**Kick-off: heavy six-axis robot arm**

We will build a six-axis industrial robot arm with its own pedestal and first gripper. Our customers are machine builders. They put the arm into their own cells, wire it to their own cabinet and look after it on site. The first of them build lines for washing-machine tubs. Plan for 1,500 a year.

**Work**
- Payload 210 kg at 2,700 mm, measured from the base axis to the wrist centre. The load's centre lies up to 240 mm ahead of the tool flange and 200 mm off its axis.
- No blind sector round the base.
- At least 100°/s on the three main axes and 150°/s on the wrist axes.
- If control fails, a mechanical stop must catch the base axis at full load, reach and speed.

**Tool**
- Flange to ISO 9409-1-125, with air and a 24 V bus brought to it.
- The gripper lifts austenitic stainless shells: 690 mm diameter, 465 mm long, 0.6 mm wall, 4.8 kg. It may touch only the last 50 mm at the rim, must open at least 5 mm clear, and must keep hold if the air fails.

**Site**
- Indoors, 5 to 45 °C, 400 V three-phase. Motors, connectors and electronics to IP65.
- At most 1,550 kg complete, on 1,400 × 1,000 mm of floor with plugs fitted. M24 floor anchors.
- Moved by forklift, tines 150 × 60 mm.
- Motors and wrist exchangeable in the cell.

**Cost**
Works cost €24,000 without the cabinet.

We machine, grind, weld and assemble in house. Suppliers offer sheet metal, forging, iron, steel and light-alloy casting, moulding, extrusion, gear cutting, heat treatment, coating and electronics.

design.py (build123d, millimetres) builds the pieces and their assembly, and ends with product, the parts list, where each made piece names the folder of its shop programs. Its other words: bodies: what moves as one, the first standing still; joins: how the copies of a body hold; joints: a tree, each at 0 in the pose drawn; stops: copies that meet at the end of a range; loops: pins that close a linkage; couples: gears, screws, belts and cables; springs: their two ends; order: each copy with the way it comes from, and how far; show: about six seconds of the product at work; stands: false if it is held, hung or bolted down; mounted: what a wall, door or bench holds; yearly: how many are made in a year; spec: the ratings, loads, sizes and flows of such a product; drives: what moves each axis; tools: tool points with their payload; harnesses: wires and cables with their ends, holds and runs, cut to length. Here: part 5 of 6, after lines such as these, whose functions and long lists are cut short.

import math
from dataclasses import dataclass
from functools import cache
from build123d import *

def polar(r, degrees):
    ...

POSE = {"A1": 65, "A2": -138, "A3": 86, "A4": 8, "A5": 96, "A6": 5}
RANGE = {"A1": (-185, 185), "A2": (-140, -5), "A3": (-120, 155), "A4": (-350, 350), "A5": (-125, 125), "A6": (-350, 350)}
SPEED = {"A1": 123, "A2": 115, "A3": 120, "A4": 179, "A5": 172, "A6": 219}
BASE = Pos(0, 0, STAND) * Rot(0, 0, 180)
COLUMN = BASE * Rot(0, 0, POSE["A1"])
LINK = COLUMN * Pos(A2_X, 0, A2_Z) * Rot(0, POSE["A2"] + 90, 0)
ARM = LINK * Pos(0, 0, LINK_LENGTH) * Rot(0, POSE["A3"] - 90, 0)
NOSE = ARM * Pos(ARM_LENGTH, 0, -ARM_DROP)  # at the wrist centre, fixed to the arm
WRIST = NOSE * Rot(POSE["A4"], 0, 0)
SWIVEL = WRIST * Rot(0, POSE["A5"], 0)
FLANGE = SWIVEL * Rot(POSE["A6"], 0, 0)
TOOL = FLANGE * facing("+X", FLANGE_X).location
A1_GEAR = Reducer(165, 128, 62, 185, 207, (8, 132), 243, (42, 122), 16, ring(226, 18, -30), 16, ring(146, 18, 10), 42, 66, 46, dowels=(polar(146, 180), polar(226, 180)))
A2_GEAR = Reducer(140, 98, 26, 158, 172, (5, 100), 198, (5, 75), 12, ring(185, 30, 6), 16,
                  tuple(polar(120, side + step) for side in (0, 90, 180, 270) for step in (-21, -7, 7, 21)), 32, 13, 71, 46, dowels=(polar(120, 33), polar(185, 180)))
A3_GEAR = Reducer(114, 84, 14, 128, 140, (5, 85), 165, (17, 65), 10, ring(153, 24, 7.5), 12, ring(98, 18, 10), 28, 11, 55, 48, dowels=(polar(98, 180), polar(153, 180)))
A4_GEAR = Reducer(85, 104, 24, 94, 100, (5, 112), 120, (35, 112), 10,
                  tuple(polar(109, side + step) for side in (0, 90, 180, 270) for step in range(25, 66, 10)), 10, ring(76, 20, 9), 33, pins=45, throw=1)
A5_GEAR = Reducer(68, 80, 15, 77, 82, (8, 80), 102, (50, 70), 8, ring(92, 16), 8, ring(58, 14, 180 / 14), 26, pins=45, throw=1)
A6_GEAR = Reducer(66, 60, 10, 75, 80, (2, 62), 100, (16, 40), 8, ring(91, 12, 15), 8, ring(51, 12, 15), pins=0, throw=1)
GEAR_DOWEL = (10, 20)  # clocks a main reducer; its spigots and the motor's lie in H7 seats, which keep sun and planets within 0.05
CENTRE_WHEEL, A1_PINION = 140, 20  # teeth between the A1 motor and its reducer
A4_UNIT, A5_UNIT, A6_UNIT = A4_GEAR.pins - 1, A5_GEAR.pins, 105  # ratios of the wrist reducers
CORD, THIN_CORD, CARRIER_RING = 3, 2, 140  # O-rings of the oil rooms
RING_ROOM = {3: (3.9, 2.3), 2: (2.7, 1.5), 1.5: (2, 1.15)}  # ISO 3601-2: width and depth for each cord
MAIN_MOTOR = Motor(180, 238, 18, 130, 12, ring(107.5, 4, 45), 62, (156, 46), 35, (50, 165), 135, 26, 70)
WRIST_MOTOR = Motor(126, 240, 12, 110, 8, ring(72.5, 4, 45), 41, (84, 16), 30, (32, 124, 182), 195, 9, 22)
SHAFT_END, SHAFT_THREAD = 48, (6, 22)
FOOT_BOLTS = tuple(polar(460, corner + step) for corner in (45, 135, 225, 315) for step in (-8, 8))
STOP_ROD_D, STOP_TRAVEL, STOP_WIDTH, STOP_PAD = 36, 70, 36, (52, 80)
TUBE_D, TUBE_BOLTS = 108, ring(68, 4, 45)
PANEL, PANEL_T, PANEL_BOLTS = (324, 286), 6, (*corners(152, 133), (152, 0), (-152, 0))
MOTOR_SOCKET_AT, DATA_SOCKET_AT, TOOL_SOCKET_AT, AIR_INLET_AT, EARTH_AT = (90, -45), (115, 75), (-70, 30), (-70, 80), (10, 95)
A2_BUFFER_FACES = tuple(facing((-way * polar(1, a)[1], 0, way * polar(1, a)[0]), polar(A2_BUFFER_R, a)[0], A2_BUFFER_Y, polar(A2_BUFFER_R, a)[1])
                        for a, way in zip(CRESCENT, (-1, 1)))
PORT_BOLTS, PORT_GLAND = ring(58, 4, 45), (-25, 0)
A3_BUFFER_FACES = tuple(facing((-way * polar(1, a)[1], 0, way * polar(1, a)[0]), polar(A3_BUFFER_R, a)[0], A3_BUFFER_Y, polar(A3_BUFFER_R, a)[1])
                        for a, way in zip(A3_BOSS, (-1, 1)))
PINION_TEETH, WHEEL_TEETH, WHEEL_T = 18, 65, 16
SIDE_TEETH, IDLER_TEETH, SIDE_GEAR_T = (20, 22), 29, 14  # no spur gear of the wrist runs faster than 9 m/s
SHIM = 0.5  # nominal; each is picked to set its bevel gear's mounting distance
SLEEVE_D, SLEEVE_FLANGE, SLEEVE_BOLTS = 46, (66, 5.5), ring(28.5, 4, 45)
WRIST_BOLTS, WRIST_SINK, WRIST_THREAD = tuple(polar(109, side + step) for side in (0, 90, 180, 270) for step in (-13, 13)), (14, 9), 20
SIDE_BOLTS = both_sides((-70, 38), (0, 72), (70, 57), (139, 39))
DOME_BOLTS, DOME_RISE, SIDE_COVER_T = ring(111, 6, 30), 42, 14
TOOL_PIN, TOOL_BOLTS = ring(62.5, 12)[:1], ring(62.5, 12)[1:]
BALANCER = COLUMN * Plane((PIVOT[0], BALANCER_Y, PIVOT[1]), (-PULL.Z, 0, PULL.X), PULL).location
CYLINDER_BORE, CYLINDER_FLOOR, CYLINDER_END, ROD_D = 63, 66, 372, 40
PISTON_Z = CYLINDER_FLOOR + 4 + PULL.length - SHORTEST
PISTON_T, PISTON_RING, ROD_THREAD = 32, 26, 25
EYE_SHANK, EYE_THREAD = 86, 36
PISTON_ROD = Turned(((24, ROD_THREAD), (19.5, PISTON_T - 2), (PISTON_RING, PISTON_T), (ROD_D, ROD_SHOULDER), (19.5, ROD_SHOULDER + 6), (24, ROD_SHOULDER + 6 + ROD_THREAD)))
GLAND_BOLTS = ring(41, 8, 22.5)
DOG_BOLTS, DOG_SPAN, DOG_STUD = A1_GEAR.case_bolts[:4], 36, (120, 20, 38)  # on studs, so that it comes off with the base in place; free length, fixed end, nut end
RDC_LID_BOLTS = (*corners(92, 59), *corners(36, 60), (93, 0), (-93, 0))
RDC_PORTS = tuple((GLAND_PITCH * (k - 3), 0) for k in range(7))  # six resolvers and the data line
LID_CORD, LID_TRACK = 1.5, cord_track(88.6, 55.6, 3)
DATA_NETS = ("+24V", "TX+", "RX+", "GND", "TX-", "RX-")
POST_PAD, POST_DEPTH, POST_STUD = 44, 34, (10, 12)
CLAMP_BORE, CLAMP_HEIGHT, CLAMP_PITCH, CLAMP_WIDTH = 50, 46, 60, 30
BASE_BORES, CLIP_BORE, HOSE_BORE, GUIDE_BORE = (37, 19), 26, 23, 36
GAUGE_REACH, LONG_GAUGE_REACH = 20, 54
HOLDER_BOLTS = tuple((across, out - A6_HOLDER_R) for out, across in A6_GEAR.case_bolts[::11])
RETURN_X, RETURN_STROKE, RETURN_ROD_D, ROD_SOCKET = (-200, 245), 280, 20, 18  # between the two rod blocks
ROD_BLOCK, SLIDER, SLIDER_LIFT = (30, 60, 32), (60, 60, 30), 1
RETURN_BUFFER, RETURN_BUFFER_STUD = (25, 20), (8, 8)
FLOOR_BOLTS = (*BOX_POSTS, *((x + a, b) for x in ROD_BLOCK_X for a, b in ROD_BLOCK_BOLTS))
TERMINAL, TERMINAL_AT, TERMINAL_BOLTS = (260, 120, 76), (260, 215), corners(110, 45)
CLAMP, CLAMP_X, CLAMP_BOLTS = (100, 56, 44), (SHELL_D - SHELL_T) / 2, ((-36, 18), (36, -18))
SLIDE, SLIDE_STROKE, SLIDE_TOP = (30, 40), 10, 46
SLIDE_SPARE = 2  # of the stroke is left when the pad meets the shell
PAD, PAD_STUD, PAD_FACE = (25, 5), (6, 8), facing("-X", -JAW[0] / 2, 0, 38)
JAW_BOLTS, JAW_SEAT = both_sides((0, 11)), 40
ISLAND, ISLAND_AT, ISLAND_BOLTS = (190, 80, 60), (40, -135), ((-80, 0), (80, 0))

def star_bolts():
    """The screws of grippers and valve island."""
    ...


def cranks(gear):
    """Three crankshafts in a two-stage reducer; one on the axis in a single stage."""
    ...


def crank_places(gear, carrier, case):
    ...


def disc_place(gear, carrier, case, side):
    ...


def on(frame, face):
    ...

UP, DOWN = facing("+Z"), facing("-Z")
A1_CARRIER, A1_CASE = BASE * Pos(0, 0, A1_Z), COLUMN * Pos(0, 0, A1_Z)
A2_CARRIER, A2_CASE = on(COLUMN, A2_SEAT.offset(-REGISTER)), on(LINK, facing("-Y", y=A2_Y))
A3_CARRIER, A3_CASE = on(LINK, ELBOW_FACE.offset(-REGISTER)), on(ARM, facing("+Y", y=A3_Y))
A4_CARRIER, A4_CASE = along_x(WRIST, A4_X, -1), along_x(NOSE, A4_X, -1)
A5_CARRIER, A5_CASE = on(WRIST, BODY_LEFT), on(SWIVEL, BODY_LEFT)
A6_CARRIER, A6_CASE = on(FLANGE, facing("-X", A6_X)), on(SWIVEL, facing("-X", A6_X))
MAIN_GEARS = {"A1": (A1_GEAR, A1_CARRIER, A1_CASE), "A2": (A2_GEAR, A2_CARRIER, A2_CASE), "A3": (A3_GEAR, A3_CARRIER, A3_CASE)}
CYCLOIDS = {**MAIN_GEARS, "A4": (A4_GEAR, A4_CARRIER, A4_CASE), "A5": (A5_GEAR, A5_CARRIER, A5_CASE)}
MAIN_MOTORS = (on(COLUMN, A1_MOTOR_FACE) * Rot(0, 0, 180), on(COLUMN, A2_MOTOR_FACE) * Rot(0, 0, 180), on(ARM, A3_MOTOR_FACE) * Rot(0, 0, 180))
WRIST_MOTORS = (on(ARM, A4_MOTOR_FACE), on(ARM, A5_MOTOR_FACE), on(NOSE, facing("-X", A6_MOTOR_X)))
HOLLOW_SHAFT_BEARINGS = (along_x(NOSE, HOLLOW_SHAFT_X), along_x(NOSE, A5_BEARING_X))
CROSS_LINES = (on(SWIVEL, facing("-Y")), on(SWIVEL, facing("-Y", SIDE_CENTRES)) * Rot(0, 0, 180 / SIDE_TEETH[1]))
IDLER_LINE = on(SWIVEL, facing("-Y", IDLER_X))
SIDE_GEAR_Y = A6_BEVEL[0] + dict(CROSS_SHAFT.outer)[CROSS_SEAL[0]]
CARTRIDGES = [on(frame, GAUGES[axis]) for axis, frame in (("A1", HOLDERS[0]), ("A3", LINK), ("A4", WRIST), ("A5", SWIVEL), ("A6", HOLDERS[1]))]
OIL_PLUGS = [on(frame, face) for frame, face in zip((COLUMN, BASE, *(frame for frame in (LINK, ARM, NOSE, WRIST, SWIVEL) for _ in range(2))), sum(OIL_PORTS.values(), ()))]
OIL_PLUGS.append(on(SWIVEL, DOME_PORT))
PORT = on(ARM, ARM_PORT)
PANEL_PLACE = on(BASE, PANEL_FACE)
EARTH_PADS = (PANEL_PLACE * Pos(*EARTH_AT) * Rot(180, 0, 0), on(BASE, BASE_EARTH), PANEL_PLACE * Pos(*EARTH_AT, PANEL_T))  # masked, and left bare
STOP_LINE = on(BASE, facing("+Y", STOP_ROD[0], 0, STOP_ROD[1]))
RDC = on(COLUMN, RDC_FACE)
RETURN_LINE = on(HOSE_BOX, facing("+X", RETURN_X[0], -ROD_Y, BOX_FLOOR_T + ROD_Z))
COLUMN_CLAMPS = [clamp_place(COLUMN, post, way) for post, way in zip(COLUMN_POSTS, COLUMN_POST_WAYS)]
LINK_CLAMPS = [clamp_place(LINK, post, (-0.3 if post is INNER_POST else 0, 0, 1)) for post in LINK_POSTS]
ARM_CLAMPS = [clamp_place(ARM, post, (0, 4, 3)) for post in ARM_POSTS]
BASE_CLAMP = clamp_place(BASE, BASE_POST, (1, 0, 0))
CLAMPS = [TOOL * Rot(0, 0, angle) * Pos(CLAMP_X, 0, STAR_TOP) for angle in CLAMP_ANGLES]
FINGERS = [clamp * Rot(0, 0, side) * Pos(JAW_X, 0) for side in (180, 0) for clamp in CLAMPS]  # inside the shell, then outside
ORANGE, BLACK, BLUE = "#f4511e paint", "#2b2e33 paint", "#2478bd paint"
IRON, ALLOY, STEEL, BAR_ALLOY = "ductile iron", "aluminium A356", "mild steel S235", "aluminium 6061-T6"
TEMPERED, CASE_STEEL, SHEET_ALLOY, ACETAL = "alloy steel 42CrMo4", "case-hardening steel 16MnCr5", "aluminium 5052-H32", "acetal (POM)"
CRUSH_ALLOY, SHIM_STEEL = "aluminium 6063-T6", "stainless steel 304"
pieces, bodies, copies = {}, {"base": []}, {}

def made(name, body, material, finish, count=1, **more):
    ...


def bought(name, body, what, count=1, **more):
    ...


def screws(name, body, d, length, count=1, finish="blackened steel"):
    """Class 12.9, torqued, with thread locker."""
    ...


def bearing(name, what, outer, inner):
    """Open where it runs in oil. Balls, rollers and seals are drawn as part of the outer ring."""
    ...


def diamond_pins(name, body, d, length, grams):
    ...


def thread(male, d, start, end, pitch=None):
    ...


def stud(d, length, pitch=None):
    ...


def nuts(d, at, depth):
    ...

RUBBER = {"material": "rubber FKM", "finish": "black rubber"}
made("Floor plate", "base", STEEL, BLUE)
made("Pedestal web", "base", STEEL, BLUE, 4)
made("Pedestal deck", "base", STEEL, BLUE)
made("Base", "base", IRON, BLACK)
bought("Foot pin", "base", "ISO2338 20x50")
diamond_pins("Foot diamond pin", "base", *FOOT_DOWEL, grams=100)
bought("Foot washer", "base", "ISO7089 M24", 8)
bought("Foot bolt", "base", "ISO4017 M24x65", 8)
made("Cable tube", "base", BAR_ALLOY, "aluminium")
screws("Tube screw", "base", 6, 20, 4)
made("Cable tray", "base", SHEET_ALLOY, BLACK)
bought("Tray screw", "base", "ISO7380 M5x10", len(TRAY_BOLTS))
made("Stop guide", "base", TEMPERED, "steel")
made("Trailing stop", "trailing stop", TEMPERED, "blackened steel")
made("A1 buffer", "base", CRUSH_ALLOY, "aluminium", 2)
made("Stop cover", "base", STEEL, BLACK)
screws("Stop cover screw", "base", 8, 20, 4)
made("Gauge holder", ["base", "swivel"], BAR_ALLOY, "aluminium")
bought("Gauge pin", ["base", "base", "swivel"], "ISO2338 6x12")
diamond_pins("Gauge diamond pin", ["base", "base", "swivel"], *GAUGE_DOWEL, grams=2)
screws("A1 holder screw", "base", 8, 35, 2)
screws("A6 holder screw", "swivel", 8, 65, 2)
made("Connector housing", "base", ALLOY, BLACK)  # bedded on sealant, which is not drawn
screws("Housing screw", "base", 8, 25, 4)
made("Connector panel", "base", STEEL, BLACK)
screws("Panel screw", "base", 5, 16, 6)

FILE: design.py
# Each socket comes with its flange gasket, and is potted behind its contacts.
bought("Motor socket", "base", "heavy-duty connector 600 V IP65, 36 poles and three leading earth contacts", finish="#b4b8be paint", grams=600)
bought("Motor plug", "base", "heavy-duty connector 600 V IP65, 36 poles and three leading earth contacts", finish="#b4b8be paint", grams=800)
screws("Socket screw", "base", 5, 12, 4)
bought("Round socket", "base", "M17 round connector 60 V", 2, finish="nickel", grams=60, threads=stud(20, PANEL_T + 10, 1.5))
bought("Data plug", "base", "M17 round connector 60 V", finish="nickel", grams=90)
bought("Air inlet", "base", "bulkhead air coupling M16 x 1.5", finish="nickel", grams=50, threads=stud(16, PANEL_T + 10, 1.5))
screws("Earth screw", "base", 8, 20, finish="zinc steel")
bought("Earth nut", "base", "ISO4032 M8")
screws("Bonding screw", "base", 8, 16, finish="zinc steel")
bought("Earth washer", "base", "serrated lock washer DIN 6798 A 8.4", len(EARTH_PADS), finish="zinc steel", grams=1)
made("Stop dog", "column", TEMPERED, ORANGE)
bought("Dog screw", "column", "stud DIN 939 M16 x 120, class 10.9", len(DOG_BOLTS), finish=ORANGE, grams=205,
       threads=[thread(True, 16, (0, 0, DOG_STUD[0]), (0, 0, sum(DOG_STUD[:2]))), thread(True, 16, (0, 0, DOG_STUD[2]), (0, 0, 0))])
bought("Dog nut", "column", "ISO4032 M16", len(DOG_BOLTS), finish=ORANGE)
made("Column", "column", IRON, ORANGE)
diamond_pins("Carrier pin", ["base", "column", "link"], *GEAR_DOWEL, grams=10)
diamond_pins("Case pin", ["column", "link", "arm"], *GEAR_DOWEL, grams=10)
bought("Tube seal", "column", "radial shaft seal 108 x 130 x 12", grams=70, **RUBBER)
for name, body, d, cord in (("Tube", "base", TUBE_D, CORD), ("Carrier", ["base", "column"], CARRIER_RING + 2, CORD), ("Motor", ["column"] * 2, MAIN_MOTOR.pilot, THIN_CORD),
                            ("A1", "column", 2 * A1_GEAR.body, CORD), ("A2", "link", 2 * A2_GEAR.body, CORD), ("A3", "arm", 2 * A3_GEAR.body, CORD),
                            ("Piston", "rod", PISTON_RING, CORD), ("Gland", "cylinder", 58, CORD), ("Lid", "column", 180, LID_CORD),
                            ("Panel", "base", 335, CORD), ("A6", "arm", WRIST_MOTOR.pilot, THIN_CORD)):
    bought(f"{name} O-ring", body, f"O-ring {d} x {cord}", **RUBBER)
made("Link arm", "link", IRON, ORANGE)
made("Arm", "arm", IRON, ORANGE)
bought("A3 input seal", "arm", "radial shaft seal 32 x 47 x 7", grams=12, **RUBBER)
bought("Core cap", ["arm", "link"], "sealing cap for a 40 hole", material="rubber NBR", finish="black rubber", grams=10)
made("Port cover", "arm", SHEET_ALLOY, ORANGE)  # bedded on sealant, which is not drawn
screws("Port screw", "arm", 6, 16, len(PORT_BOLTS))
bought("Port gland", "arm", "split cable gland M40 x 1.5 IP65", finish="black plastic", grams=30, threads=stud(40, 10, 1.5))
for name, body in (("A2 buffer", "link"), ("A3 buffer", "arm")):
    bought(name, body, "polyurethane buffer 50 x 30 with M10 stud", 2, finish="#f0e8e0 plastic", grams=100, threads=stud(*POST_STUD))

# Reducers: sizes, body of the carrier, body of the case, kilograms, lengths of carrier and case screws.
REDUCERS = {"A1": (A1_GEAR, "base", "column", 118, 60, 100), "A2": (A2_GEAR, "column", "link", 68, 55, 90), "A3": (A3_GEAR, "link", "arm", 39, 50, 65),
            "A4": (A4_GEAR, "wrist", "arm", 21, 40, 180), "A5": (A5_GEAR, "wrist", "swivel", 12, 90, 40), "A6": (A6_GEAR, "flange", "swivel", 9, 25, 40)}
units = {}
for axis, (gear, inner, outer, kg, carrier_screw, case_screw) in REDUCERS.items():
    what, before = f"cycloidal reducer {2 * gear.rim} for {axis}", len(copies)
    bought(f"{axis} carrier", inner, what, finish="steel", grams=(370 if gear.pins else 500) * kg,
           threads=[] if gear is A5_GEAR else nuts(gear.carrier_bolt, gear.carrier_bolts, gear.cheek - 3))
    bought(f"{axis} case", outer, what, finish=ORANGE, grams=360 * kg,
           threads=[thread(False, 8, (*at, gear.flange[1]), (*at, gear.flange[1] - WRIST_THREAD)) for at in WRIST_BOLTS if gear is A4_GEAR])
    bought(f"{axis} main bearing", outer, what, 2, finish="steel", grams=30 * kg)
    bought(f"{axis} seal", outer, what, finish="black rubber", grams=2 * kg)
    if gear.sun:
        bought(f"{axis} crankshaft", [f"{axis} crank {k}" for k in (1, 2, 3)], what, finish="steel", grams=22 * kg)
    if gear.pins:
        bought(f"{axis} first disc", f"{axis} first disc", what, finish="steel", grams=60 * kg)
        bought(f"{axis} second disc", f"{axis} second disc", what, finish="steel", grams=60 * kg)
    if gear is A1_GEAR:
        bought("A1 centre gear", "A1 centre gear", what, finish="steel", grams=7000)
    bought(f"{axis} input", f"{axis} rotor" if gear.sun else f"{axis} input", what, finish="steel", grams=700 if gear.sun else 2.5 * gear.bore ** 2)
    units[axis] = [copy for name in list(copies)[before:-1 if gear.sun else None] for copy in copies[name]]
    screws(f"{axis} carrier screw", inner, gear.carrier_bolt, carrier_screw, len(gear.carrier_bolts), ORANGE if axis in ("A3", "A4") else "blackened steel")
    screws(f"{axis} case screw", outer, gear.case_bolt, case_screw, len(gear.case_bolts) - len({"A1": DOG_BOLTS, "A6": HOLDER_BOLTS}.get(axis, ())), ORANGE if gear.sun else "blackened steel")

LARGE, SMALL = "AC servo motor 400 V 5.5 kW with 24 V brake and resolver", "AC servo motor 400 V 2.8 kW with 24 V brake and resolver"
bought("Main motor", ["column", "column", "arm"], LARGE, finish=BLACK, grams=7000)
bought("Main rotor", ["A1 rotor", "A2 rotor", "A3 rotor"], LARGE, finish="steel", grams=6000,
       threads=[thread(False, SHAFT_THREAD[0], (0, 0, -SHAFT_END), (0, 0, SHAFT_THREAD[1] - SHAFT_END))])
screws("A1 input screw", "A1 rotor", 6, 20)
screws("Input screw", ["A2 rotor", "A3 rotor"], 6, 100)  # their heads are bedded on sealant, which is not drawn
bought("Wrist motor", "arm", SMALL, 2, finish=BLACK, grams=3200)
bought("Wrist rotor", ["A4 rotor", "A5 rotor"], SMALL, finish="steel", grams=2800)
bought("A6 motor", "arm", SMALL, finish=BLACK, grams=3200)
bought("A6 rotor", "A6 rotor", SMALL, finish="steel", grams=2800)
for size, what, carriers, grams, motor in (("Main", LARGE, ["column", "column", "arm"], 9000, MAIN_MOTOR), ("Wrist", SMALL, ["arm"] * 3, 4000, WRIST_MOTOR)):
    bought(f"{size} stator", carriers, what, finish="copper", grams=grams)
    bought(f"{size} brake", carriers, what, finish="blackened steel", grams=grams / 4)
    bought(f"{size} resolver", carriers, what, finish="brass", grams=200)
    bought(f"{size} rotor bearing", carriers * 2, what, finish="steel", grams=150)
screws("Main motor screw", ["column"] * 8 + ["arm"] * 4, 12, 35)
screws("Wrist motor screw", "arm", 8, 25, 12)

made("Converter box", "column", ALLOY, BLACK)  # bedded on sealant round its two screws, which is not drawn
screws("Converter box screw", "column", 6, 16, 2)
made("Converter board", "column", "FR4", "green plastic")
screws("Board screw", "column", 3, 8, 4, "zinc steel")
# Each gland's spring grips its cable's screen all round and earths it to the box, whose threads and seat on the column are left bare; the other ends lie on the plugs' shells.
bought("Cable gland", "column", "EMC cable gland M12 x 1.5 IP68, nickel-plated brass", len(RDC_PORTS), finish="nickel", grams=14, threads=stud(12, 8, 1.5))
made("Converter lid", "column", SHEET_ALLOY, BLACK)
screws("Lid screw", "column", 4, 12, len(RDC_LID_BOLTS))

# Both ends of the rod take high-strength thread locker; each fitting comes with its ISO 9974-2 profile ring.
ROD_LENGTH = PISTON_ROD.outer[-1][1]
made("Balance cylinder", "cylinder", IRON, BLACK)
made("Piston", "rod", "steel C45", "steel", threads=[thread(False, 24, (0, 0, PISTON_T - RING_ROOM[CORD][1]), (0, 0, 0))])
bought("Piston seal", "rod", "piston seal 63 x 54 x 8", grams=10, **RUBBER)
made("Piston rod", "rod", TEMPERED, "chrome",
     threads=[thread(True, 24, (0, 0, ROD_THREAD), (0, 0, 0)), thread(True, 24, (0, 0, ROD_LENGTH - ROD_THREAD), (0, 0, ROD_LENGTH))])
made("Rod gland", "cylinder", IRON, "blackened steel")
bought("Rod seal", "cylinder", "rod seal 40 x 50 x 8 with back-up ring", grams=10, **RUBBER)
bought("Rod wiper", "cylinder", "wiper seal 40 x 50 x 5", grams=8, **RUBBER)
bought("Rod guide", "cylinder", "PTFE guide tape 15 x 2.5", material="PTFE", finish="brown plastic", grams=12)
bought("Piston guide", "rod", "PTFE guide tape 6 x 2.5", 2, material="PTFE", finish="brown plastic", grams=7)
screws("Gland screw", "cylinder", 8, 25, len(GLAND_BOLTS))
bought("Accumulator", "cylinder", "diaphragm accumulator 0.95 l 330 bar", 2, finish=BLACK, grams=4200, threads=stud(20, 16, 1.5))
bought("Filling valve", "cylinder", "hydraulic filling valve M10 x 1", finish="zinc steel", grams=35, threads=stud(10, 10, 1))
bought("Bursting disc", "cylinder", "bursting disc plug M10 x 1, 300 bar", finish="zinc steel", grams=18, threads=stud(10, 10, 1))
bought("Pressure gauge", "cylinder", "pressure gauge 400 bar", finish="stainless steel", grams=90, threads=stud(10, 10, 1))
bought("Breather", "cylinder", "sintered breather plug M6", finish="brass", grams=9, threads=stud(6, 6))
made("Rod eye", "rod", IRON, BLACK, threads=[thread(False, 24, (0, 0, -EYE_SHANK), (0, 0, EYE_THREAD - EYE_SHANK))])
bearing("Eye bearing", "sealed roller bearing SL04 5007", "rod", "link")
bearing("Pivot bearing", "sealed roller bearing SL04 5009", "cylinder", "column")
made("Eye pin", "link", TEMPERED, "steel")
made("Pivot pin", "column", TEMPERED, "steel")
made("Pivot spacer", "column", "steel C45", "blackened steel")
made("Eye spacer", "link", "steel C45", "blackened steel")
bought("Pivot lock screw", "column", "dog point set screw ISO 4028 M12 x 35", finish="blackened steel", grams=25, threads=stud(12, 29))

LINES, CROSS = ["A4 rotor", "A5 rotor"], ["cross shaft 1", "cross shaft 2"]
made("Shaft tube", LINES, STEEL, "steel")
made("Shaft stub", LINES * 2, TEMPERED, "steel")
made("Shaft spring", LINES, "spring steel", "steel")
bearing("Steady bearing", "sealed ball bearing 6005-2RSL", ["arm"] * 2, LINES)
# All six gears run in synthetic oil of grade 150. The wrist's fixed faces take a liquid sealant that is not drawn
made("Motor plate", "arm", BAR_ALLOY, ORANGE)
bought("Stub seal", "arm", "radial shaft seal 25 x 32 x 7", 2, grams=5, **RUBBER)
made("Gear housing", "arm", ALLOY, ORANGE)
bought("Gear housing pin", "arm", "ISO2338 8x50", 2)
screws("Wrist screw", "arm", 8, 90, len(WRIST_BOLTS))
made("Wrist pinion", LINES, CASE_STEEL, "steel")
bearing("Pinion bearing", "BEARING 6805", ["arm"] * 4, LINES * 2)
made("A4 wheel", "A4 input", CASE_STEEL, "steel")
made("A5 wheel", "hollow shaft", CASE_STEEL, "steel")
made("Hollow shaft", "hollow shaft", TEMPERED, "steel")
bought("Wheel key", "hollow shaft", "parallel key DIN 6885 A 8 x 7 x 14", finish="steel", grams=6)
bearing("Hollow shaft bearing", "BEARING 6005", ["arm", "wrist"], ["hollow shaft"] * 2)
bought("Hollow shaft circlip", "wrist", "circlip DIN 472 47 x 1.75", finish="blackened steel", grams=6)
made("Central shaft", "A6 rotor", TEMPERED, "steel")
bought("Hollow shaft seal", "wrist", "radial shaft seal 32 x 48 x 7", grams=12, **RUBBER)
bought("Central seal", "hollow shaft", "radial shaft seal 12 x 18 x 3", grams=1, **RUBBER)
bought("Central needle bearing", "hollow shaft", "drawn cup needle roller bearing HK1212", finish="steel", grams=9)
bearing("Locating bearing", "BEARING 6202", "arm", "A6 rotor")
bought("Central circlip", "A6 rotor", "circlip DIN 471 15 x 1", 2, finish="blackened steel", grams=1, flexible=True)
for name, body, size, grams in (("Central", "A6 rotor", "15 x 21", 0.66), ("A5 pinion", "hollow shaft", "25 x 31", 1), ("A5 wheel", "A5 input", "20 x 28", 1.15),
                                ("A6", [*CROSS, "A6 input"], "12 x 18", 0.55)):
    bought(f"{name} shim", body, f"shim washer {size} x {SHIM}", finish="steel", grams=grams)
made("Wrist body", "wrist", IRON, ORANGE)
bought("Sealing cap", "wrist", "steel cup plug 47 x 10", finish="zinc steel", grams=35)
bought("A5 buffer", "wrist", "polyurethane buffer pad 36 x 15", 2, material="TPU", finish="#f0e8e0 plastic", grams=18)
bought("A5 bevel pinion", "hollow shaft", "hardened spiral mitre gear, 24 teeth, 64 mm, bore 25", finish="steel", grams=220)
bought("A5 bevel wheel", "A5 input", "hardened spiral mitre gear, 24 teeth, 64 mm, bore 20", finish="steel", grams=200)
bought("A6 bevel gear", ["A6 rotor", *CROSS, "A6 input"], "hardened spiral mitre gear, 18 teeth, 40 mm, bore 12", finish="steel", grams=65)
made("Swivel housing", "swivel", ALLOY, ORANGE)
made("Dome cover", "swivel", ALLOY, ORANGE)
screws("Dome screw", "swivel", 5, 16, len(DOME_BOLTS))
made("Cross shaft", CROSS, TEMPERED, "steel")
bought("Side key", CROSS, "parallel key DIN 6885 A 5 x 5 x 12", finish="steel", grams=2)
bearing("Bevel bearing", "BEARING 6002", ["wrist", "swivel"], CROSS)
bearing("Side bearing", "BEARING 6001", ["swivel"] * 4, [*CROSS, "idler", "idler"])
bought("Cross circlip", CROSS, "circlip DIN 471 15 x 1", finish="blackened steel", grams=1, flexible=True)
bought("Bore circlip", ["wrist", "swivel"], "circlip DIN 472 32 x 1.2", finish="blackened steel", grams=2, flexible=True)
made("Bearing sleeve", "swivel", "steel C45", "steel")
made("Sleeve shim", "swivel", SHIM_STEEL, "stainless steel")
screws("Sleeve screw", "swivel", 4, 16, len(SLEEVE_BOLTS))
made("Trunnion", "wrist", CASE_STEEL, "steel")
bought("Cross shaft seal", "wrist", "radial shaft seal 20 x 32 x 7", grams=8, **RUBBER)
bought("Cheek needle bearing", "swivel", "drawn cup needle roller bearing HK5020", finish="steel", grams=70)
bought("Cheek seal", "swivel", "radial shaft seal 50 x 58 x 4", grams=5, **RUBBER)
made("Side pinion", CROSS[0], CASE_STEEL, "steel")
made("Side idler", "idler", CASE_STEEL, "steel")
made("Side wheel", CROSS[1], CASE_STEEL, "steel")
bought("Side cover pin", "swivel", "ISO2338 6x16")
diamond_pins("Side diamond pin", "swivel", 6, 16, grams=3)
made("Side cover", "swivel", ALLOY, ORANGE)
screws("Side cover screw", "swivel", 6, 20, len(SIDE_BOLTS))
made("Tool flange", "flange", TEMPERED, "blackened steel")

bought("Oil plug", ["column", "base", *(body for body in ("link", "arm", "arm", "wrist", "swivel") for _ in range(2)), "swivel"], "magnetic taper plug DIN 906 M16 x 1.5",
       finish="zinc steel", grams=14, threads=stud(16, 8, 1.5))
bought("Mastering cartridge", ["base", "link", "wrist", "swivel", "swivel"], f"gauge cartridge M8 with cap, pin {GAUGE_REACH}", finish="zinc steel", grams=18, threads=stud(8, 8))
bought("A2 mastering cartridge", "link", f"gauge cartridge M8 with cap, pin {LONG_GAUGE_REACH}", finish="zinc steel", grams=22, threads=stud(8, 8))
bought("Base clamp", "base", "twin cable clip 37 and 19 with M10 stud", finish="black plastic", grams=160, threads=stud(*POST_STUD))
bought("Twin clamp", "column", "twin conduit clip 50 with M10 stud", len(COLUMN_CLAMPS), finish="#b9bcc2 plastic", grams=160, threads=stud(*POST_STUD))
bought("Conduit clamp", ["link"] * len(LINK_CLAMPS) + ["arm"] * len(ARM_CLAMPS), "conduit clip 50 with M10 stud", finish="black plastic", grams=90, threads=stud(*POST_STUD))
bought("Hose clip", ["arm", "swivel", "flange", "flange", "hose slider"], f"conduit clip {HOSE_BORE} with M10 stud", finish="black plastic", grams=50, threads=stud(*POST_STUD))
bought("Cable clip", "arm", "cable clip 26 with M10 stud", 2, finish="black plastic", grams=60, threads=stud(*POST_STUD))
made("Box floor", "arm", SHEET_ALLOY, BLACK)
screws("Box screw", "arm", 12, 25, 4)
made("Box post", "arm", BAR_ALLOY, "aluminium", 4)
screws("Post screw", "arm", 8, 20, len(FLOOR_BOLTS))
made("Rod block", "arm", BAR_ALLOY, "aluminium", 2)
made("Return rod", "arm", BAR_ALLOY, "aluminium")
made("Hose slider", "hose slider", ACETAL, "black plastic")
made("Return spring", "arm", "spring steel", "steel")
bought("Return buffer", "arm", "rubber buffer 25 x 20 with M8 stud", material="rubber NBR", finish="black rubber", grams=25, threads=stud(*RETURN_BUFFER_STUD))
bought("Outlet guide", "arm", "conduit guide ring 36 with M10 stud", finish="black plastic", grams=60, threads=stud(*POST_STUD))
bought("Nose guide", "arm", "conduit guide ring 36 on a stem with M10 stud", finish="black plastic", grams=130, threads=stud(*POST_STUD))
made("Box hood", "arm", SHEET_ALLOY, BLACK)
screws("Hood screw", "arm", 8, 16, 4)
bought("Valve terminal", "arm", "air service and fieldbus terminal 24 V", finish="black plastic", grams=2600, threads=nuts(8, TERMINAL_BOLTS, -16))
screws("Terminal screw", "arm", 8, 20, 4)

JAWS = [f"jaw {k + 1}" for k in range(len(FINGERS))]
GRIPPER = "pneumatic gripper cylinder, parallel, T-slot guided, 2 x 10 stroke, closing spring, fingers to 100"
diamond_pins("Tool pin", "flange", 10, 24, grams=12)
made("Gripper adapter", "flange", BAR_ALLOY, "aluminium")
made("Gripper star", "flange", BAR_ALLOY, "#6d7075 paint")
screws("Tool screw", "flange", 10, 80, len(TOOL_BOLTS))
bought("Clamp cylinder", "flange", GRIPPER, len(CLAMPS), finish="aluminium", grams=620, threads=nuts(8, CLAMP_BOLTS, 18))
bought("Clamp slide", JAWS, GRIPPER, finish="steel", grams=190, threads=[thread(False, 6, (*at, SLIDE_TOP), (*at, SLIDE_TOP - 13)) for at in JAW_BOLTS])
made("Gripper jaw", JAWS, BAR_ALLOY, "aluminium")
screws("Jaw screw", [jaw for jaw in JAWS for _ in JAW_BOLTS], 6, 50)
bought("Jaw pad", JAWS, "rubber pad 25 x 5 with M6 stud", material="rubber NBR", finish="black rubber", grams=8, threads=stud(*PAD_STUD))
bought("Valve island", "flange", "valve island 24 V, five 5/2 valves", finish="#3a3d42 plastic", grams=1400, threads=nuts(8, ISLAND_BOLTS, 18))
screws("Star screw", "flange", 8, 25, len(star_bolts()))
bought("Shell", "flange", "laser-welded tub shell 690 x 465", material="stainless steel 304", finish="chrome", grams=4800, prop=True)  # the work, listed with the hand that holds it


# ================================================================ joints and drives
def point(frame, *at):
    return list((frame * Pos(*at)).position)


def way(frame, *along):
    return list(((frame * Pos(*along)).position - frame.position).normalized())


joints, couples, drives = [], [], []


def hinge(body, carrier, frame, along, name=None, **more):
    joints.append({"name": name or body, "type": "hinge", "on": carrier, "moves": body, "at": list(frame.position), "axis": along, **more})


def couple(follows, drive, ratio, follower, driver, **more):
    couples.append({"follows": follows, "drive": drive, "ratio": ratio, "between": [follower, driver], **more})


CHAIN = ("base", "column", "link", "arm", "wrist", "swivel", "flange")
AXES = {"A1": way(COLUMN, 0, 0, 1), "A2": way(LINK, 0, 1, 0), "A3": way(ARM, 0, 1, 0), "A4": way(WRIST, 1, 0, 0), "A5": way(SWIVEL, 0, 1, 0), "A6": way(FLANGE, 1, 0, 0)}
for axis, carrier, body, frame in zip(AXES, CHAIN, CHAIN[1:], (A1_CASE, A2_CASE, A3_CASE, A4_CASE, A5_CASE, A6_CASE)):
    hinge(body, carrier, frame * Pos(0, 0, 20), AXES[axis], axis, range=[end - POSE[axis] for end in RANGE[axis]],
          **({"after": {"hose slider": RETURN_STROKE}} if axis == "A4" else {}))  # as A4 winds the conduit up, it draws the slider out

for axis, (gear, carrier, case) in MAIN_GEARS.items():
    for k, place in enumerate(crank_places(gear, carrier, case), 1):
        hinge(f"{axis} crank {k}", REDUCERS[axis][1], place * Pos(0, 0, 20), AXES[axis])
hinge("A1 centre gear", "column", A1_CASE * Pos(0, 0, A1_GEAR.height), AXES["A1"])
for axis, carrier, place in zip(MAIN_GEARS, ("column", "column", "arm"), MAIN_MOTORS):
    hinge(f"{axis} rotor", carrier, place, AXES[axis])
for body, place in (("A4 rotor", WRIST_MOTORS[0]), ("A5 rotor", WRIST_MOTORS[1]), ("A6 rotor", WRIST_MOTORS[2]), ("A4 input", A4_CASE), ("hollow shaft", HOLLOW_SHAFT_BEARINGS[0])):
    hinge(body, "arm", place, AXES["A4"])
hinge("A5 input", "wrist", A5_CASE, AXES["A5"])
for body, line in zip((*CROSS, "idler"), (*CROSS_LINES, IDLER_LINE)):
    hinge(body, "swivel", line * Pos(0, 0, SIDE_GEAR_Y), AXES["A5"])
hinge("A6 input", "swivel", A6_CASE, AXES["A6"])
# A disc of the main axes rides on all three cranks, and is hinged to the first
for axis, (gear, carrier, case) in CYCLOIDS.items():
    output, turns = ("A4 carrier-1", gear.pins) if gear is A4_GEAR else (f"{axis} case-1", -gear.pins)
    for disc, side in ((f"{axis} first disc", 1), (f"{axis} second disc", -1)):
        hinge(disc, f"{axis} crank 1" if gear.sun else f"{axis} input", disc_place(gear, carrier, case, side) * Pos(*cranks(gear)[0], 4), AXES[axis],
              range=sorted(turns * (limit - POSE[axis]) for limit in RANGE[axis]))
        couple(disc, axis, turns, f"{disc}-1", output, unit=True)
for axis in MAIN_GEARS:
    for k in (1, 2, 3):
        couple(f"{axis} crank {k}", f"{axis} first disc", -1, f"{axis} crankshaft-{k}", f"{axis} first disc-1", unit=True)

# A4 also turns the drives of A5 and A6, and A5 that of A6, which the controller makes up for; each couple follows one axis only
SPUR, SIDE = WHEEL_TEETH / PINION_TEETH, SIDE_TEETH[1] / SIDE_TEETH[0]
STAGES = {axis: gear.pins * gear.planet / gear.sun for axis, (gear, _, _) in MAIN_GEARS.items()}
RATIO = {"A1": (STAGES["A1"] + 1) * CENTRE_WHEEL / A1_PINION, "A2": STAGES["A2"], "A3": STAGES["A3"] + 1,
         "A4": A4_UNIT * SPUR, "A5": A5_UNIT * SPUR, "A6": A6_UNIT * SIDE}
couple("A1 centre gear", "A1 crank 1", -(STAGES["A1"] + 1) / A1_GEAR.pins, "A1 centre gear-1", "A1 crankshaft-1", unit=True)
couple("A1 rotor", "A1 centre gear", -CENTRE_WHEEL / A1_PINION, "A1 input-1", "A1 centre gear-1", unit=True)
couple("A2 rotor", "A2 crank 1", -RATIO["A2"] / A2_GEAR.pins, "A2 input-1", "A2 crankshaft-1", unit=True)
couple("A3 rotor", "A3 crank 1", -RATIO["A3"] / A3_GEAR.pins, "A3 input-1", "A3 crankshaft-1", unit=True)
couple("A4 input", "A4", -A4_UNIT, "A4 input-1", "A4 carrier-1", unit=True)
couple("A4 rotor", "A4 input", -SPUR, "Wrist pinion-1", "A4 wheel-1")
couple("A5 input", "A5 first disc", -1, "A5 input-1", "A5 first disc-1", unit=True)
couple("hollow shaft", "A5 input", 1, "A5 bevel pinion-1", "A5 bevel wheel-1")
couple("A5 rotor", "hollow shaft", -SPUR, "Wrist pinion-2", "A5 wheel-1")
couple("A6 input", "A6", -A6_UNIT, "A6 input-1", "A6 carrier-1", unit=True)
couple(CROSS[1], "A6 input", 1, "A6 bevel gear-3", "A6 bevel gear-4")
couple("idler", CROSS[1], -SIDE_TEETH[1] / IDLER_TEETH, "Side idler-1", "Side wheel-1")

couple(CROSS[0], "idler", -IDLER_TEETH / SIDE_TEETH[0], "Side pinion-1", "Side idler-1")
couple("A6 rotor", CROSS[0], -1, "A6 bevel gear-1", "A6 bevel gear-2")

EFFICIENCY = 0.85
MOTOR_COPIES = {"A1": ("Main motor-1", "Main rotor-1"), "A2": ("Main motor-2", "Main rotor-2"), "A3": ("Main motor-3", "Main rotor-3"),
                "A4": ("Wrist motor-1", "Wrist rotor-1"), "A5": ("Wrist motor-2", "Wrist rotor-2"), "A6": ("A6 motor-1", "A6 rotor-1")}
for axis, ratio in RATIO.items():
    motor = MAIN_MOTOR if axis in MAIN_GEARS else WRIST_MOTOR
    drives.append({"joint": axis, "by": MOTOR_COPIES[axis], "rated": round(motor.rated * ratio * EFFICIENCY, -1), "peak": round(motor.peak * ratio * EFFICIENCY, -1),
                   "speed": SPEED[axis], "brake": True, **{"A5": {"with": "A4"}, "A6": {"with": "A5"}}.get(axis, {})})
for k, (jaw, finger) in enumerate(zip(JAWS, FINGERS)):
    joints.append({"name": jaw, "type": "slide", "on": "flange", "moves": jaw, "at": point(finger, 0, 0, 36), "axis": way(finger, -1, 0, 0), "range": [SLIDE_SPARE - SLIDE_STROKE, 0]})
    drives.append({"joint": jaw, "by": [f"Clamp cylinder-{k % len(CLAMPS) + 1}", f"Clamp slide-{k + 1}"], "rated": 290, "peak": 290, "speed": 100})

hinge("cylinder", "column", BALANCER, AXES["A2"])
joints.append({"name": "rod", "type": "slide", "on": "cylinder", "moves": "rod", "at": point(BALANCER, 0, 0, CYLINDER_END), "axis": way(BALANCER, 0, 0, 1),
               "range": [CYLINDER_FLOOR - PISTON_Z, CYLINDER_END - 20 - PISTON_T - PISTON_Z]})
joints.append({"name": "trailing stop", "type": "slide", "on": "base", "moves": "trailing stop", "at": list(STOP_LINE.position), "axis": way(STOP_LINE, 0, 0, 1),
               "range": [-STOP_TRAVEL, STOP_TRAVEL], "holds_by": "load"})  # it lies where the dog last pushed it, so that A1 can pass half a turn
joints.append({"name": "hose slider", "type": "slide", "on": "arm", "moves": "hose slider", "at": point(RETURN_LINE, 0, 0, SLIDER[0] / 2), "axis": way(RETURN_LINE, 0, 0, 1),
               "range": [0, RETURN_STROKE]})

PRESSED = [
    ("Stop guide-1", "Base-1"), ("Tube seal-1", "Column-1"), ("A3 input seal-1", "Arm-1"), ("Pivot pin-1", "Column-1"), ("Eye pin-1", "Link arm-1"),
    ("Pivot bearing outer-1", "Balance cylinder-1"), ("Eye bearing outer-1", "Rod eye-1"), ("Eye bearing inner-1", "Eye pin-1"), ("Rod wiper-1", "Rod gland-1"),
    ("A4 wheel-1", "A4 input-1"), ("A5 wheel-1", "Hollow shaft-1"), ("A5 bevel pinion-1", "Hollow shaft-1"), ("A5 bevel wheel-1", "A5 input-1"),
    ("Central needle bearing-1", "Hollow shaft-1"), ("Sealing cap-1", "Wrist body-1"), ("Cross shaft seal-1", "Trunnion-1"), ("Tool pin-1", "Tool flange-1"),
    ("Side pinion-1", "Cross shaft-1"), ("Side wheel-1", "Cross shaft-2"), ("Trunnion-1", "Wrist body-1"), ("Hollow shaft seal-1", "A4 carrier-1"),
    ("Central seal-1", "Hollow shaft-1"),
    *zip(copies["Core cap"], ("Arm-1", "Link arm-1")),
    *zip(copies["Carrier pin"], ("Base-1", "Column-1", "Link arm-1")),
    *zip(copies["Case pin"], ("Column-1", "Link arm-1", "Arm-1")),
    *zip(copies["Gauge pin"] + copies["Gauge diamond pin"], ["Base-1", *copies["Gauge holder"]] * 2),
    *zip(copies["Steady bearing inner"], copies["Shaft stub"]),
    *((copy, "Swivel housing-1") for copy in ("Cheek needle bearing-1", "Cheek seal-1", "Side cover pin-1", "Side diamond pin-1")),
    *((seal, "Motor plate-1") for seal in copies["Stub seal"]),
    *((pin, "Pedestal deck-1") for pin in ("Foot pin-1", "Foot diamond pin-1")),
    *((pin, "Motor plate-1") for pin in copies["Gear housing pin"]),
    *zip(copies["A6 bevel gear"], ("Central shaft-1", *copies["Cross shaft"], "A6 input-1")),
    ("Pinion bearing outer-1", "Motor plate-1"), ("Pinion bearing outer-4", "Gear housing-1"),
    ("Pinion bearing inner-3", "Wrist pinion-1"), ("Pinion bearing inner-2", "Wrist pinion-2"),
    *zip(copies["Hollow shaft bearing inner"], copies["Hollow shaft"] * 2),
    *zip(copies["Bevel bearing inner"] + copies["Side bearing inner"], copies["Cross shaft"] * 2 + copies["Side idler"] * 2),
]
WELDED = [(web, other) for web in copies["Pedestal web"] for other in ("Floor plate-1", "Pedestal deck-1")]  # MAG fillet welds
WELDED += zip(copies["Shaft stub"], copies["Shaft tube"] * 2)
GLUED = [*((pad, "Wrist body-1") for pad in copies["A5 buffer"]), *((sleeve, "Stop guide-1") for sleeve in copies["A1 buffer"])]


# ================================================================ order of assembly
def put(what, frame=None, along=(0, 0, 1), travel=60):
    """One step. what: a piece (all its copies), a copy, a group or a list of copies; it comes from along, in that frame."""
    step = {"put": copies.get(what, [what]) if isinstance(what, str) else list(what)}
    return {**step, "from": way(frame, *along), "travel": travel} if frame else step


def lead_in(what, frame, *moves):
    """A step in several moves, from its place outward."""
    return {"put": list(what), "path": [list((frame * Pos(*move)).position - frame.position) for move in moves]}


def from_the_side(name, frame, places, lift):
    """Steps for a ring of fasteners that are brought in under an overhang."""
    sides = {}
    for copy, (x, y) in zip(copies[name], places):
        sides.setdefault((math.copysign(500, x), 0, 0) if abs(x) > abs(y) else (0, math.copysign(500, y), 0), []).append(copy)
    return [lead_in(some, frame, (0, 0, lift), side) for side, some in sides.items()]


def group(name, *steps):
    return {"group": name, "steps": list(steps)}


def rings(name, k=1):
    return [f"{name} outer-{k}", f"{name} inner-{k}"]


def screw_in(name, places, *numbers):
    """Steps for copies that each go in along their own axis."""
    return [put(f"{name}-{k}", places[k - 1], travel=25) for k in numbers]


def wound(name):
    """Tape that is cut to length and laid round in its groove."""
    return {"put": copies[name], "in_place": "wound"}


def servo(axis):
    size, k = ("Main", int(axis[1])) if axis in MAIN_GEARS else ("Wrist", int(axis[1]) - 3)
    return [*MOTOR_COPIES[axis], *(f"{size} {inside}-{k}" for inside in ("stator", "brake", "resolver", "rotor bearing")), f"{size} rotor bearing-{k + 3}"]


def cross_shaft(k, gear, *seal):
    """Steps that build a cross shaft up in its trunnion or sleeve, under the bench press."""
    return [put(rings("Bevel bearing", k), SWIVEL, RIGHT, 80), put(f"Bore circlip-{k}", SWIVEL, RIGHT, 80), *seal, put(f"Cross shaft-{k}", SWIVEL, RIGHT, 120),
            put(f"Cross circlip-{k}", SWIVEL, LEFT), put(f"A6 shim-{k}", SWIVEL, LEFT), put(f"A6 bevel gear-{k + 1}", SWIVEL, LEFT),
            put(f"Side key-{k}", CROSS_LINES[k - 1], FRONT, 8), put(gear, SWIVEL, RIGHT), put(rings("Side bearing", k), SWIVEL, RIGHT)]


def main_motor(k):
    axis, place, screw = f"A{k}", MAIN_MOTORS[k - 1], (copies["A1 input screw"] + copies["Input screw"])[k - 1]
    return [group(f"{axis} motor", put(servo(axis)), put(f"{axis} input", place, BELOW), put(screw, place, BELOW, 110)), put(f"@{axis} motor", place, travel=450),
            put(copies["Main motor screw"][4 * k - 4:4 * k], place, travel=320)]


FRONT, BACK, LEFT, RIGHT, BELOW = (1, 0, 0), (-1, 0, 0), (0, 1, 0), (0, -1, 0), (0, 0, -1)
order = [
    put("Floor plate"), *(put(web, BASE) for web in copies["Pedestal web"]), put("Pedestal deck", BASE), put(["Foot pin-1", "Foot diamond pin-1"], BASE),
    group("turntable",
          put("Column"), put("Case pin-1", COLUMN, BELOW), put("Carrier pin-2", COLUMN, RIGHT, 100), put("Tube seal", COLUMN, BELOW, 80), *screw_in("Oil plug", OIL_PLUGS, 1),
          *(put(copy, at, travel=16) for copy, at in zip(copies["Twin clamp"], COLUMN_CLAMPS)),
          put("A1 O-ring", COLUMN, BELOW), put(units["A1"], COLUMN, BELOW, 80), put("A1 case screw", COLUMN, BELOW, 130),
          put("Dog screw", COLUMN, BELOW, 150), put("Stop dog", COLUMN, BELOW, 80), put("Dog nut", COLUMN, BELOW),
          group("foot", put("Base"), put(["Carrier pin-1", "Gauge pin-1", "Gauge diamond pin-1"], BASE), *screw_in("Oil plug", OIL_PLUGS, 2), put("Carrier O-ring-1", BASE), put("Tube O-ring", BASE, BELOW, 220)),
          put("@foot", BASE, BELOW, 150), put("A1 carrier screw", BASE, BELOW, 280), put("Cable tube", BASE, BELOW, 450), put("Tube screw", BASE, BELOW, 230),
          put("Base clamp", BASE, BELOW, 190), put("Cable tray", BASE, BELOW), put("Tray screw", BASE, BELOW)),
    put("@turntable", BASE), *from_the_side("Foot washer", BASE, FOOT_BOLTS, 20), *from_the_side("Foot bolt", BASE, FOOT_BOLTS, 70),
    lead_in(copies["A1 buffer"] + copies["Trailing stop"], BASE, (0, 0, 80), (-200, 0, 0)), put("Stop guide", BASE, RIGHT, 390),
    lead_in(copies["Stop cover"], BASE, (0, 0, 8), (-200, 0, 0)), put("Stop cover screw", BASE, travel=25),
    group("A1 gauge", put("Gauge holder-1"), put(["Gauge pin-2", "Gauge diamond pin-2"], BASE, BELOW)), lead_in(["@A1 gauge"], BASE, (0, 0, 8), (-200, 0, 0)),
    put("A1 holder screw", BASE, travel=40), *screw_in("Mastering cartridge", CARTRIDGES, 1),
    put("Connector housing", BASE, BACK), put("Housing screw", BASE, BACK, 160), put("Earth washer-2", BASE, BACK, 160), put("Bonding screw", BASE, BACK, 160),
    put("Motor O-ring-1", COLUMN, travel=300), *main_motor(1), put("Carrier O-ring-2", COLUMN, RIGHT, 100), put("Motor O-ring-2", COLUMN, LEFT, 220),
    group("link arm",
          put("Link arm"), put(["Case pin-2", "Carrier pin-3"], LINK, LEFT, 80),
          put("Core cap-2", LINK, LEFT), put("A2 O-ring", LINK, LEFT, 80), put(units["A2"], LINK, LEFT, 120), put("A2 case screw", LINK, LEFT, 100),
          *(put(copy, on(LINK, face), travel=20) for copy, face in zip(copies["A2 buffer"], A2_BUFFER_FACES)),
          lead_in(["Conduit clamp-1"], LINK, (0, -30, 0), (60, 0, -330), (0, -240, 0)),
          put(["Oil plug-3", "Oil plug-4", "A2 mastering cartridge-1", "Mastering cartridge-2", *copies["Conduit clamp"][1:4]], LINK, RIGHT, 180)),
    put("@link arm", LINK, RIGHT, 250), put("A2 carrier screw", COLUMN, LEFT, 300), *main_motor(2),
    group("arm",
          put("Arm"), put("Case pin-3", ARM, RIGHT, 80),
          put("A3 input seal", ARM, LEFT, 120), put("A3 O-ring", ARM, RIGHT, 80), put(units["A3"], ARM, RIGHT, 110), put("A3 case screw", ARM, RIGHT, 80),
          *(put(copy, on(ARM, face), travel=20) for copy, face in zip(copies["A3 buffer"], A3_BUFFER_FACES)),
          *(put(copy, at, travel=20) for copy, at in zip(copies["Conduit clamp"][4:6], ARM_CLAMPS)), put("Cable clip", ARM, LEFT, 20),
          *screw_in("Oil plug", OIL_PLUGS, 5, 6), put("Core cap-1", ARM, RIGHT), put("Nose guide", ARM)),
    put("@arm", ARM, LEFT, 120), put("A3 carrier screw", LINK, RIGHT, 180), *main_motor(3),
    group("swivel",
          put("Swivel housing"), put("Cheek seal", SWIVEL, RIGHT), put("Cheek needle bearing", SWIVEL, RIGHT), put(["Side cover pin-1", "Side diamond pin-1"], SWIVEL, RIGHT),
          group("sleeve", put("Bearing sleeve"), *cross_shaft(2, "Side wheel")),
          put("Sleeve shim", SWIVEL, RIGHT), put("@sleeve", SWIVEL, RIGHT, 120), put("Sleeve screw", SWIVEL, RIGHT),
          group("A6 reducer", put(units["A6"]), put("A6 shim-3", SWIVEL, BACK), put("A6 bevel gear-4", SWIVEL, BACK)),
          group("A6 gauge", put("Gauge holder-2"), put(["Gauge pin-3", "Gauge diamond pin-3"], SWIVEL, BACK)),
          put("@A6 reducer", SWIVEL, FRONT), put("A6 case screw", SWIVEL, FRONT), put("@A6 gauge", SWIVEL, FRONT), put("A6 holder screw", SWIVEL, FRONT, 80),
          put("Tool flange", SWIVEL, FRONT), put("A6 carrier screw", SWIVEL, FRONT), put("Tool pin", SWIVEL, FRONT),
          *screw_in("Mastering cartridge", CARTRIDGES, 4, 5), *screw_in("Oil plug", OIL_PLUGS, 11, 12), put("Hose clip-2", SWIVEL)),
    group("wrist",
          put("Wrist body"), put(rings("Hollow shaft bearing", 2), WRIST, FRONT, 140), put("Hollow shaft circlip", WRIST, FRONT, 140),
          put("A5 buffer-1", WRIST), put("A5 buffer-2", WRIST, BELOW),
          group("A4 reducer", put(units["A4"]), put("Hollow shaft seal", WRIST, FRONT)),
          put("@A4 reducer", WRIST, BACK), *from_the_side("A4 carrier screw", on(A4_CARRIER, DOWN), A4_GEAR.carrier_bolts, 45),
          group("gear housing", put("Gear housing"), put(rings("Pinion bearing", 4), NOSE, BACK)),
          group("A4 pinion", put("Wrist pinion-1"), put(rings("Pinion bearing", 3), NOSE, FRONT)),
          group("A5 pinion", put("Wrist pinion-2"), put(rings("Pinion bearing", 2), NOSE, BACK)),
          put("@gear housing", NOSE, BACK, 80), put("@A4 pinion", NOSE, BACK, 70), put("A4 wheel", NOSE, BACK),
          group("hollow shaft", put("Hollow shaft"), put("Central seal", NOSE, FRONT), put("Central needle bearing", NOSE, FRONT), put("Wheel key", NOSE), put("A5 wheel", NOSE, BACK),
                put(rings("Hollow shaft bearing", 1), NOSE, BACK)),
          put("@hollow shaft", NOSE, BACK, 400),
          *(lead_in([copy], WRIST, (30, 0, 0), (0, 100, 0)) for copy in ("A5 pinion shim-1", "A5 bevel pinion-1")),  # the ram comes through the front bore
          put("@A5 pinion", NOSE, BACK, 70),
          group("motor plate", put("Motor plate"), put("Gear housing pin", NOSE, FRONT), put("Stub seal", NOSE, FRONT), put(rings("Pinion bearing", 1), NOSE, FRONT)),
          put("@motor plate", NOSE, BACK), put("Wrist screw", NOSE, BACK, 110),
          group("central shaft", put("Central shaft"), put("Central circlip-2", NOSE, BACK), put("Central shim", NOSE, BACK), put(rings("Locating bearing"), NOSE, BACK),
                put("Central circlip-1", NOSE, BACK)),
          put("@central shaft", NOSE, BACK, 470), put("A6 bevel gear-1", NOSE, FRONT, 110), put("Sealing cap", NOSE, FRONT),
          put("A6 O-ring", NOSE, BACK), put(servo("A6"), NOSE, BACK), put(copies["Wrist motor screw"][8:], NOSE, BACK, 260),
          *screw_in("Oil plug", OIL_PLUGS, 7, 8, 9, 10), *screw_in("Mastering cartridge", CARTRIDGES, 3)),
    put("@wrist", NOSE, FRONT, 300), put("A4 case screw", NOSE, FRONT, 200), put("@swivel", SWIVEL, FRONT, 260),
    group("A5 reducer", put(units["A5"]), put("A5 wheel shim", SWIVEL, RIGHT), put("A5 bevel wheel", SWIVEL, RIGHT)), put("@A5 reducer", SWIVEL, LEFT, 120),
    put("A5 carrier screw", SWIVEL, LEFT, 110), put("A5 case screw", SWIVEL, LEFT),
    group("trunnion", put("Trunnion"), *cross_shaft(1, "Side pinion", put("Cross shaft seal", SWIVEL, RIGHT))),
    put("@trunnion", SWIVEL, RIGHT, 120), put("Dome cover", SWIVEL, LEFT), put("Dome screw", SWIVEL, LEFT), *screw_in("Oil plug", OIL_PLUGS, 13),
    group("idler", put("Side idler"), put(rings("Side bearing", 3), SWIVEL, RIGHT), put(rings("Side bearing", 4), SWIVEL, LEFT)),
    put("@idler", SWIVEL, RIGHT), put("Side cover", SWIVEL, RIGHT), put("Side cover screw", SWIVEL, RIGHT),
    *(group(f"shaft {k}", put(f"Shaft tube-{k}"), put(f"Shaft stub-{k}", ARM, BACK), put(f"Shaft stub-{k + 2}", ARM, FRONT),
            put(rings("Steady bearing", k), ARM, BACK, 130)) for k in (1, 2)),
    *(put(f"@shaft {k}", ARM, BACK, 1060) for k in (1, 2)), put("Shaft spring", ARM, BACK), put(servo("A4"), ARM, BACK), put(servo("A5"), ARM, BACK),
    put(copies["Wrist motor screw"][:8], ARM, BACK, 260),
    group("counterbalance",
          put("Balance cylinder"), put(rings("Pivot bearing"), BALANCER, LEFT), put("Pivot spacer", BALANCER, RIGHT),
          group("piston", put("Piston rod"), put("Piston O-ring", BALANCER, BELOW), put("Piston", BALANCER, BELOW), put("Piston seal", BALANCER, BELOW), wound("Piston guide")),
          put("@piston", BALANCER, travel=300),
          group("gland", put("Rod gland"), put("Rod seal", BALANCER, BELOW), wound("Rod guide"), put("Rod wiper", BALANCER), put("Gland O-ring", BALANCER, BELOW)),
          put("@gland", BALANCER, travel=300), put("Gland screw", BALANCER),
          put("Rod eye", BALANCER), put(rings("Eye bearing"), BALANCER, LEFT), put("Eye spacer", BALANCER, RIGHT), put("Accumulator", BALANCER, BELOW, 20),
          put("Filling valve", BALANCER, FRONT), put(["Bursting disc-1", "Breather-1"], BALANCER, BACK), put("Pressure gauge", BALANCER, LEFT)),
    lead_in(["@counterbalance"], BALANCER, (0, 0, -115), (0, 400, 0)), put("Pivot pin", COLUMN, RIGHT, 150), put("Pivot lock screw", COLUMN),
    put("Eye pin", LINK, RIGHT, 160),
    put("Converter box", RDC), put("Converter box screw", RDC), put("Cable gland", RDC, RIGHT, 20), put("Converter board", RDC), put("Board screw", RDC),
    put("Lid O-ring", RDC, travel=20), put("Converter lid", RDC, travel=20), put("Lid screw", RDC, travel=20),
    put("Port cover", PORT), put("Port screw", PORT), put("Port gland", PORT),
    group("hose box",
          put("Box floor"), put("Box post", ARM),
          group("hose return", put("Return rod"), put("Rod block-2", ARM, FRONT), put("Return spring", ARM, BACK, 480), put("Hose slider", ARM, BACK, 100), put("Rod block-1", ARM, BACK)),
          put("@hose return", ARM), put("Post screw", ARM, BELOW), put("Valve terminal", ARM, BELOW), put("Terminal screw", ARM),
          put(["Hose clip-1", "Outlet guide-1", "Return buffer-1"], ARM)),
    put("@hose box", ARM, travel=150), put("Box screw", ARM), put("Hose clip-5", ARM),
    group("panel",
          put("Connector panel"), put(["Motor socket-1", "Motor plug-1"], PANEL_PLACE), put("Socket screw", PANEL_PLACE), put(["Round socket-1", "Data plug-1"], PANEL_PLACE),
          put(["Round socket-2", "Air inlet-1"], PANEL_PLACE), put("Earth washer-1", PANEL_PLACE, BELOW), put("Earth screw", PANEL_PLACE, BELOW),
          put("Earth washer-3", PANEL_PLACE), put("Earth nut", PANEL_PLACE)),
    put("Panel O-ring", PANEL_PLACE), put("@panel", PANEL_PLACE), put("Panel screw", PANEL_PLACE),
    group("gripper",
          put("Gripper star"), *(put([clamp, *copies["Clamp slide"][k::len(CLAMPS)]], TOOL) for k, clamp in enumerate(copies["Clamp cylinder"])),
          *(step for k, finger in enumerate(FINGERS, 1)
            for step in (group(f"finger {k}", put(f"Gripper jaw-{k}"), put(f"Jaw pad-{k}", finger, BACK)), put(f"@finger {k}", TOOL))),
          put("Jaw screw", TOOL, travel=80), put("Valve island", TOOL), put("Star screw", TOOL, BELOW), put(copies["Hose clip"][2:4], TOOL, BELOW)),
    put("Gripper adapter", TOOL), put("@gripper", TOOL), put("Tool screw", TOOL, travel=100),
    put("Box hood", ARM, travel=130), put("Hood screw", ARM), put("Shell", TOOL),
]


# ================================================================ wiring
# The cabinet is left out. It holds the six inverters, the brake outputs and the two-channel stop circuit, which cuts the inverters and drops the brakes.
# Rail            source                        volts   amps         cable and load
# U V W, A1-A3    an inverter each              400     14, peak 40  6 x 4 from the motor socket to each large motor
# U V W, A4-A6    an inverter each              400     7, peak 20   6 x 1.5 from the motor socket to each wrist motor
# BRAKE           the cabinet's brake outputs   24      1 each       two cores of each motor cable
# +24V            the cabinet, by the data line 24      0.3          converter board, which answers over the same cable
# EXC             three amplifiers on the board 4       0.023 each   8 x 0.14 to each resolver and winding sensor
# SIN, COS        each resolver, ratio 0.5      2       0.001        two pairs of the same cable, halved on the board: each leg 1.65 +- 0.71 V
# PE              the cabinet                   0       fault only   the motor socket's leading earth to each motor; a bolted lead to the panel's stud, and a strap on to the base
# TOOL, air       the cell                      24      1            dress conduit to the valve terminal, tool hose to the gripper's valve island
def trail(frame, *points):
    return [point(frame, *at) for at in points]


def base_loop(*steps):
    """Radius and height of a harness every 45 deg round A1, from the base's clamp onward."""
    return trail(BASE, *((*polar(r, 195 + 45 * k), z) for k, (r, z) in enumerate(steps)))


def end(copy, by, frame, at, out, **more):
    return {"on": copy, "by": by, "at": point(frame, *at), "out": way(frame, *out), **more}


def held(copy, place, ring=0):
    return {"by": copy, "at": point(place, 0, 0, CLAMP_HEIGHT + ring * CLAMP_PITCH), "along": way(place, *FRONT)}


def twin_clamps(ring):
    return {name: held(copy, place, ring) for name, copy, place in zip(("hub", "left", "tail", "right", "foot"), [*copies["Twin clamp"], "Base clamp-1"], [*COLUMN_CLAMPS, BASE_CLAMP])}


def clips(piece, places, **numbers):
    return {name: held(f"{piece}-{k}", places[k - 1]) for name, k in numbers.items()}


def run(cover, *via):
    return {"via": list(via), "cover": cover}


def cable(kind, d, start, finish, nets=(), colours=(), amps=()):
    cores = [[net, str(pin), str(pin), colour, load] for pin, (net, colour, load) in enumerate(zip(nets, colours, amps), 1)]
    return {"kind": kind, "d": d, "from": start, "to": finish, **({"cores": cores} if cores else {})}

def pairs(count):
    """Core colours by pin, after DIN 47100: pins k and k + count are one twisted pair."""
    return [pair[side] for side in (0, 1) for pair in (("white", "brown"), ("green", "yellow"), ("grey", "pink"), ("blue", "red"))[:count]]


CONDUIT, TOOL_CONDUIT = "conduit 38", "conduit 17"
TOOL_NETS, TOOL_AMPS, DATA_AMPS = ("TOOL+", "BUS+", "TOOL-", "BUS-"), (1, 0.05, 1, 0.05), (0.3, 0.05, 0.05) * 2
PLUG_EXITS = {1: way(COLUMN, 0, 1, 1), 4: way(ARM, *FRONT), 5: way(ARM, *FRONT)}  # angled plugs
INSIDE_PANEL = -10
robot_ends = {
    "x30": end("Connector panel-1", "heavy-duty 36", PANEL_PLACE, (*MOTOR_SOCKET_AT, INSIDE_PANEL), BELOW, drawn="Motor socket-1", amps=40, after="@panel", fitted_in_place=True),
    "x31": end("Connector panel-1", "M17 6", PANEL_PLACE, (*DATA_SOCKET_AT, INSIDE_PANEL), BELOW, drawn="Round socket-1", after="@panel", fitted_in_place=True),
    **{f"j{k}": {"board": "Converter board-1", "ref": f"J{k}", "fitted_in_place": True, "keyed": "by its gland"} for k in range(1, 8)},
}
robot_cables = [cable("6x0.14 screened twisted pair robot cable", 5.4, "x31", "j7", DATA_NETS, pairs(3), DATA_AMPS)]
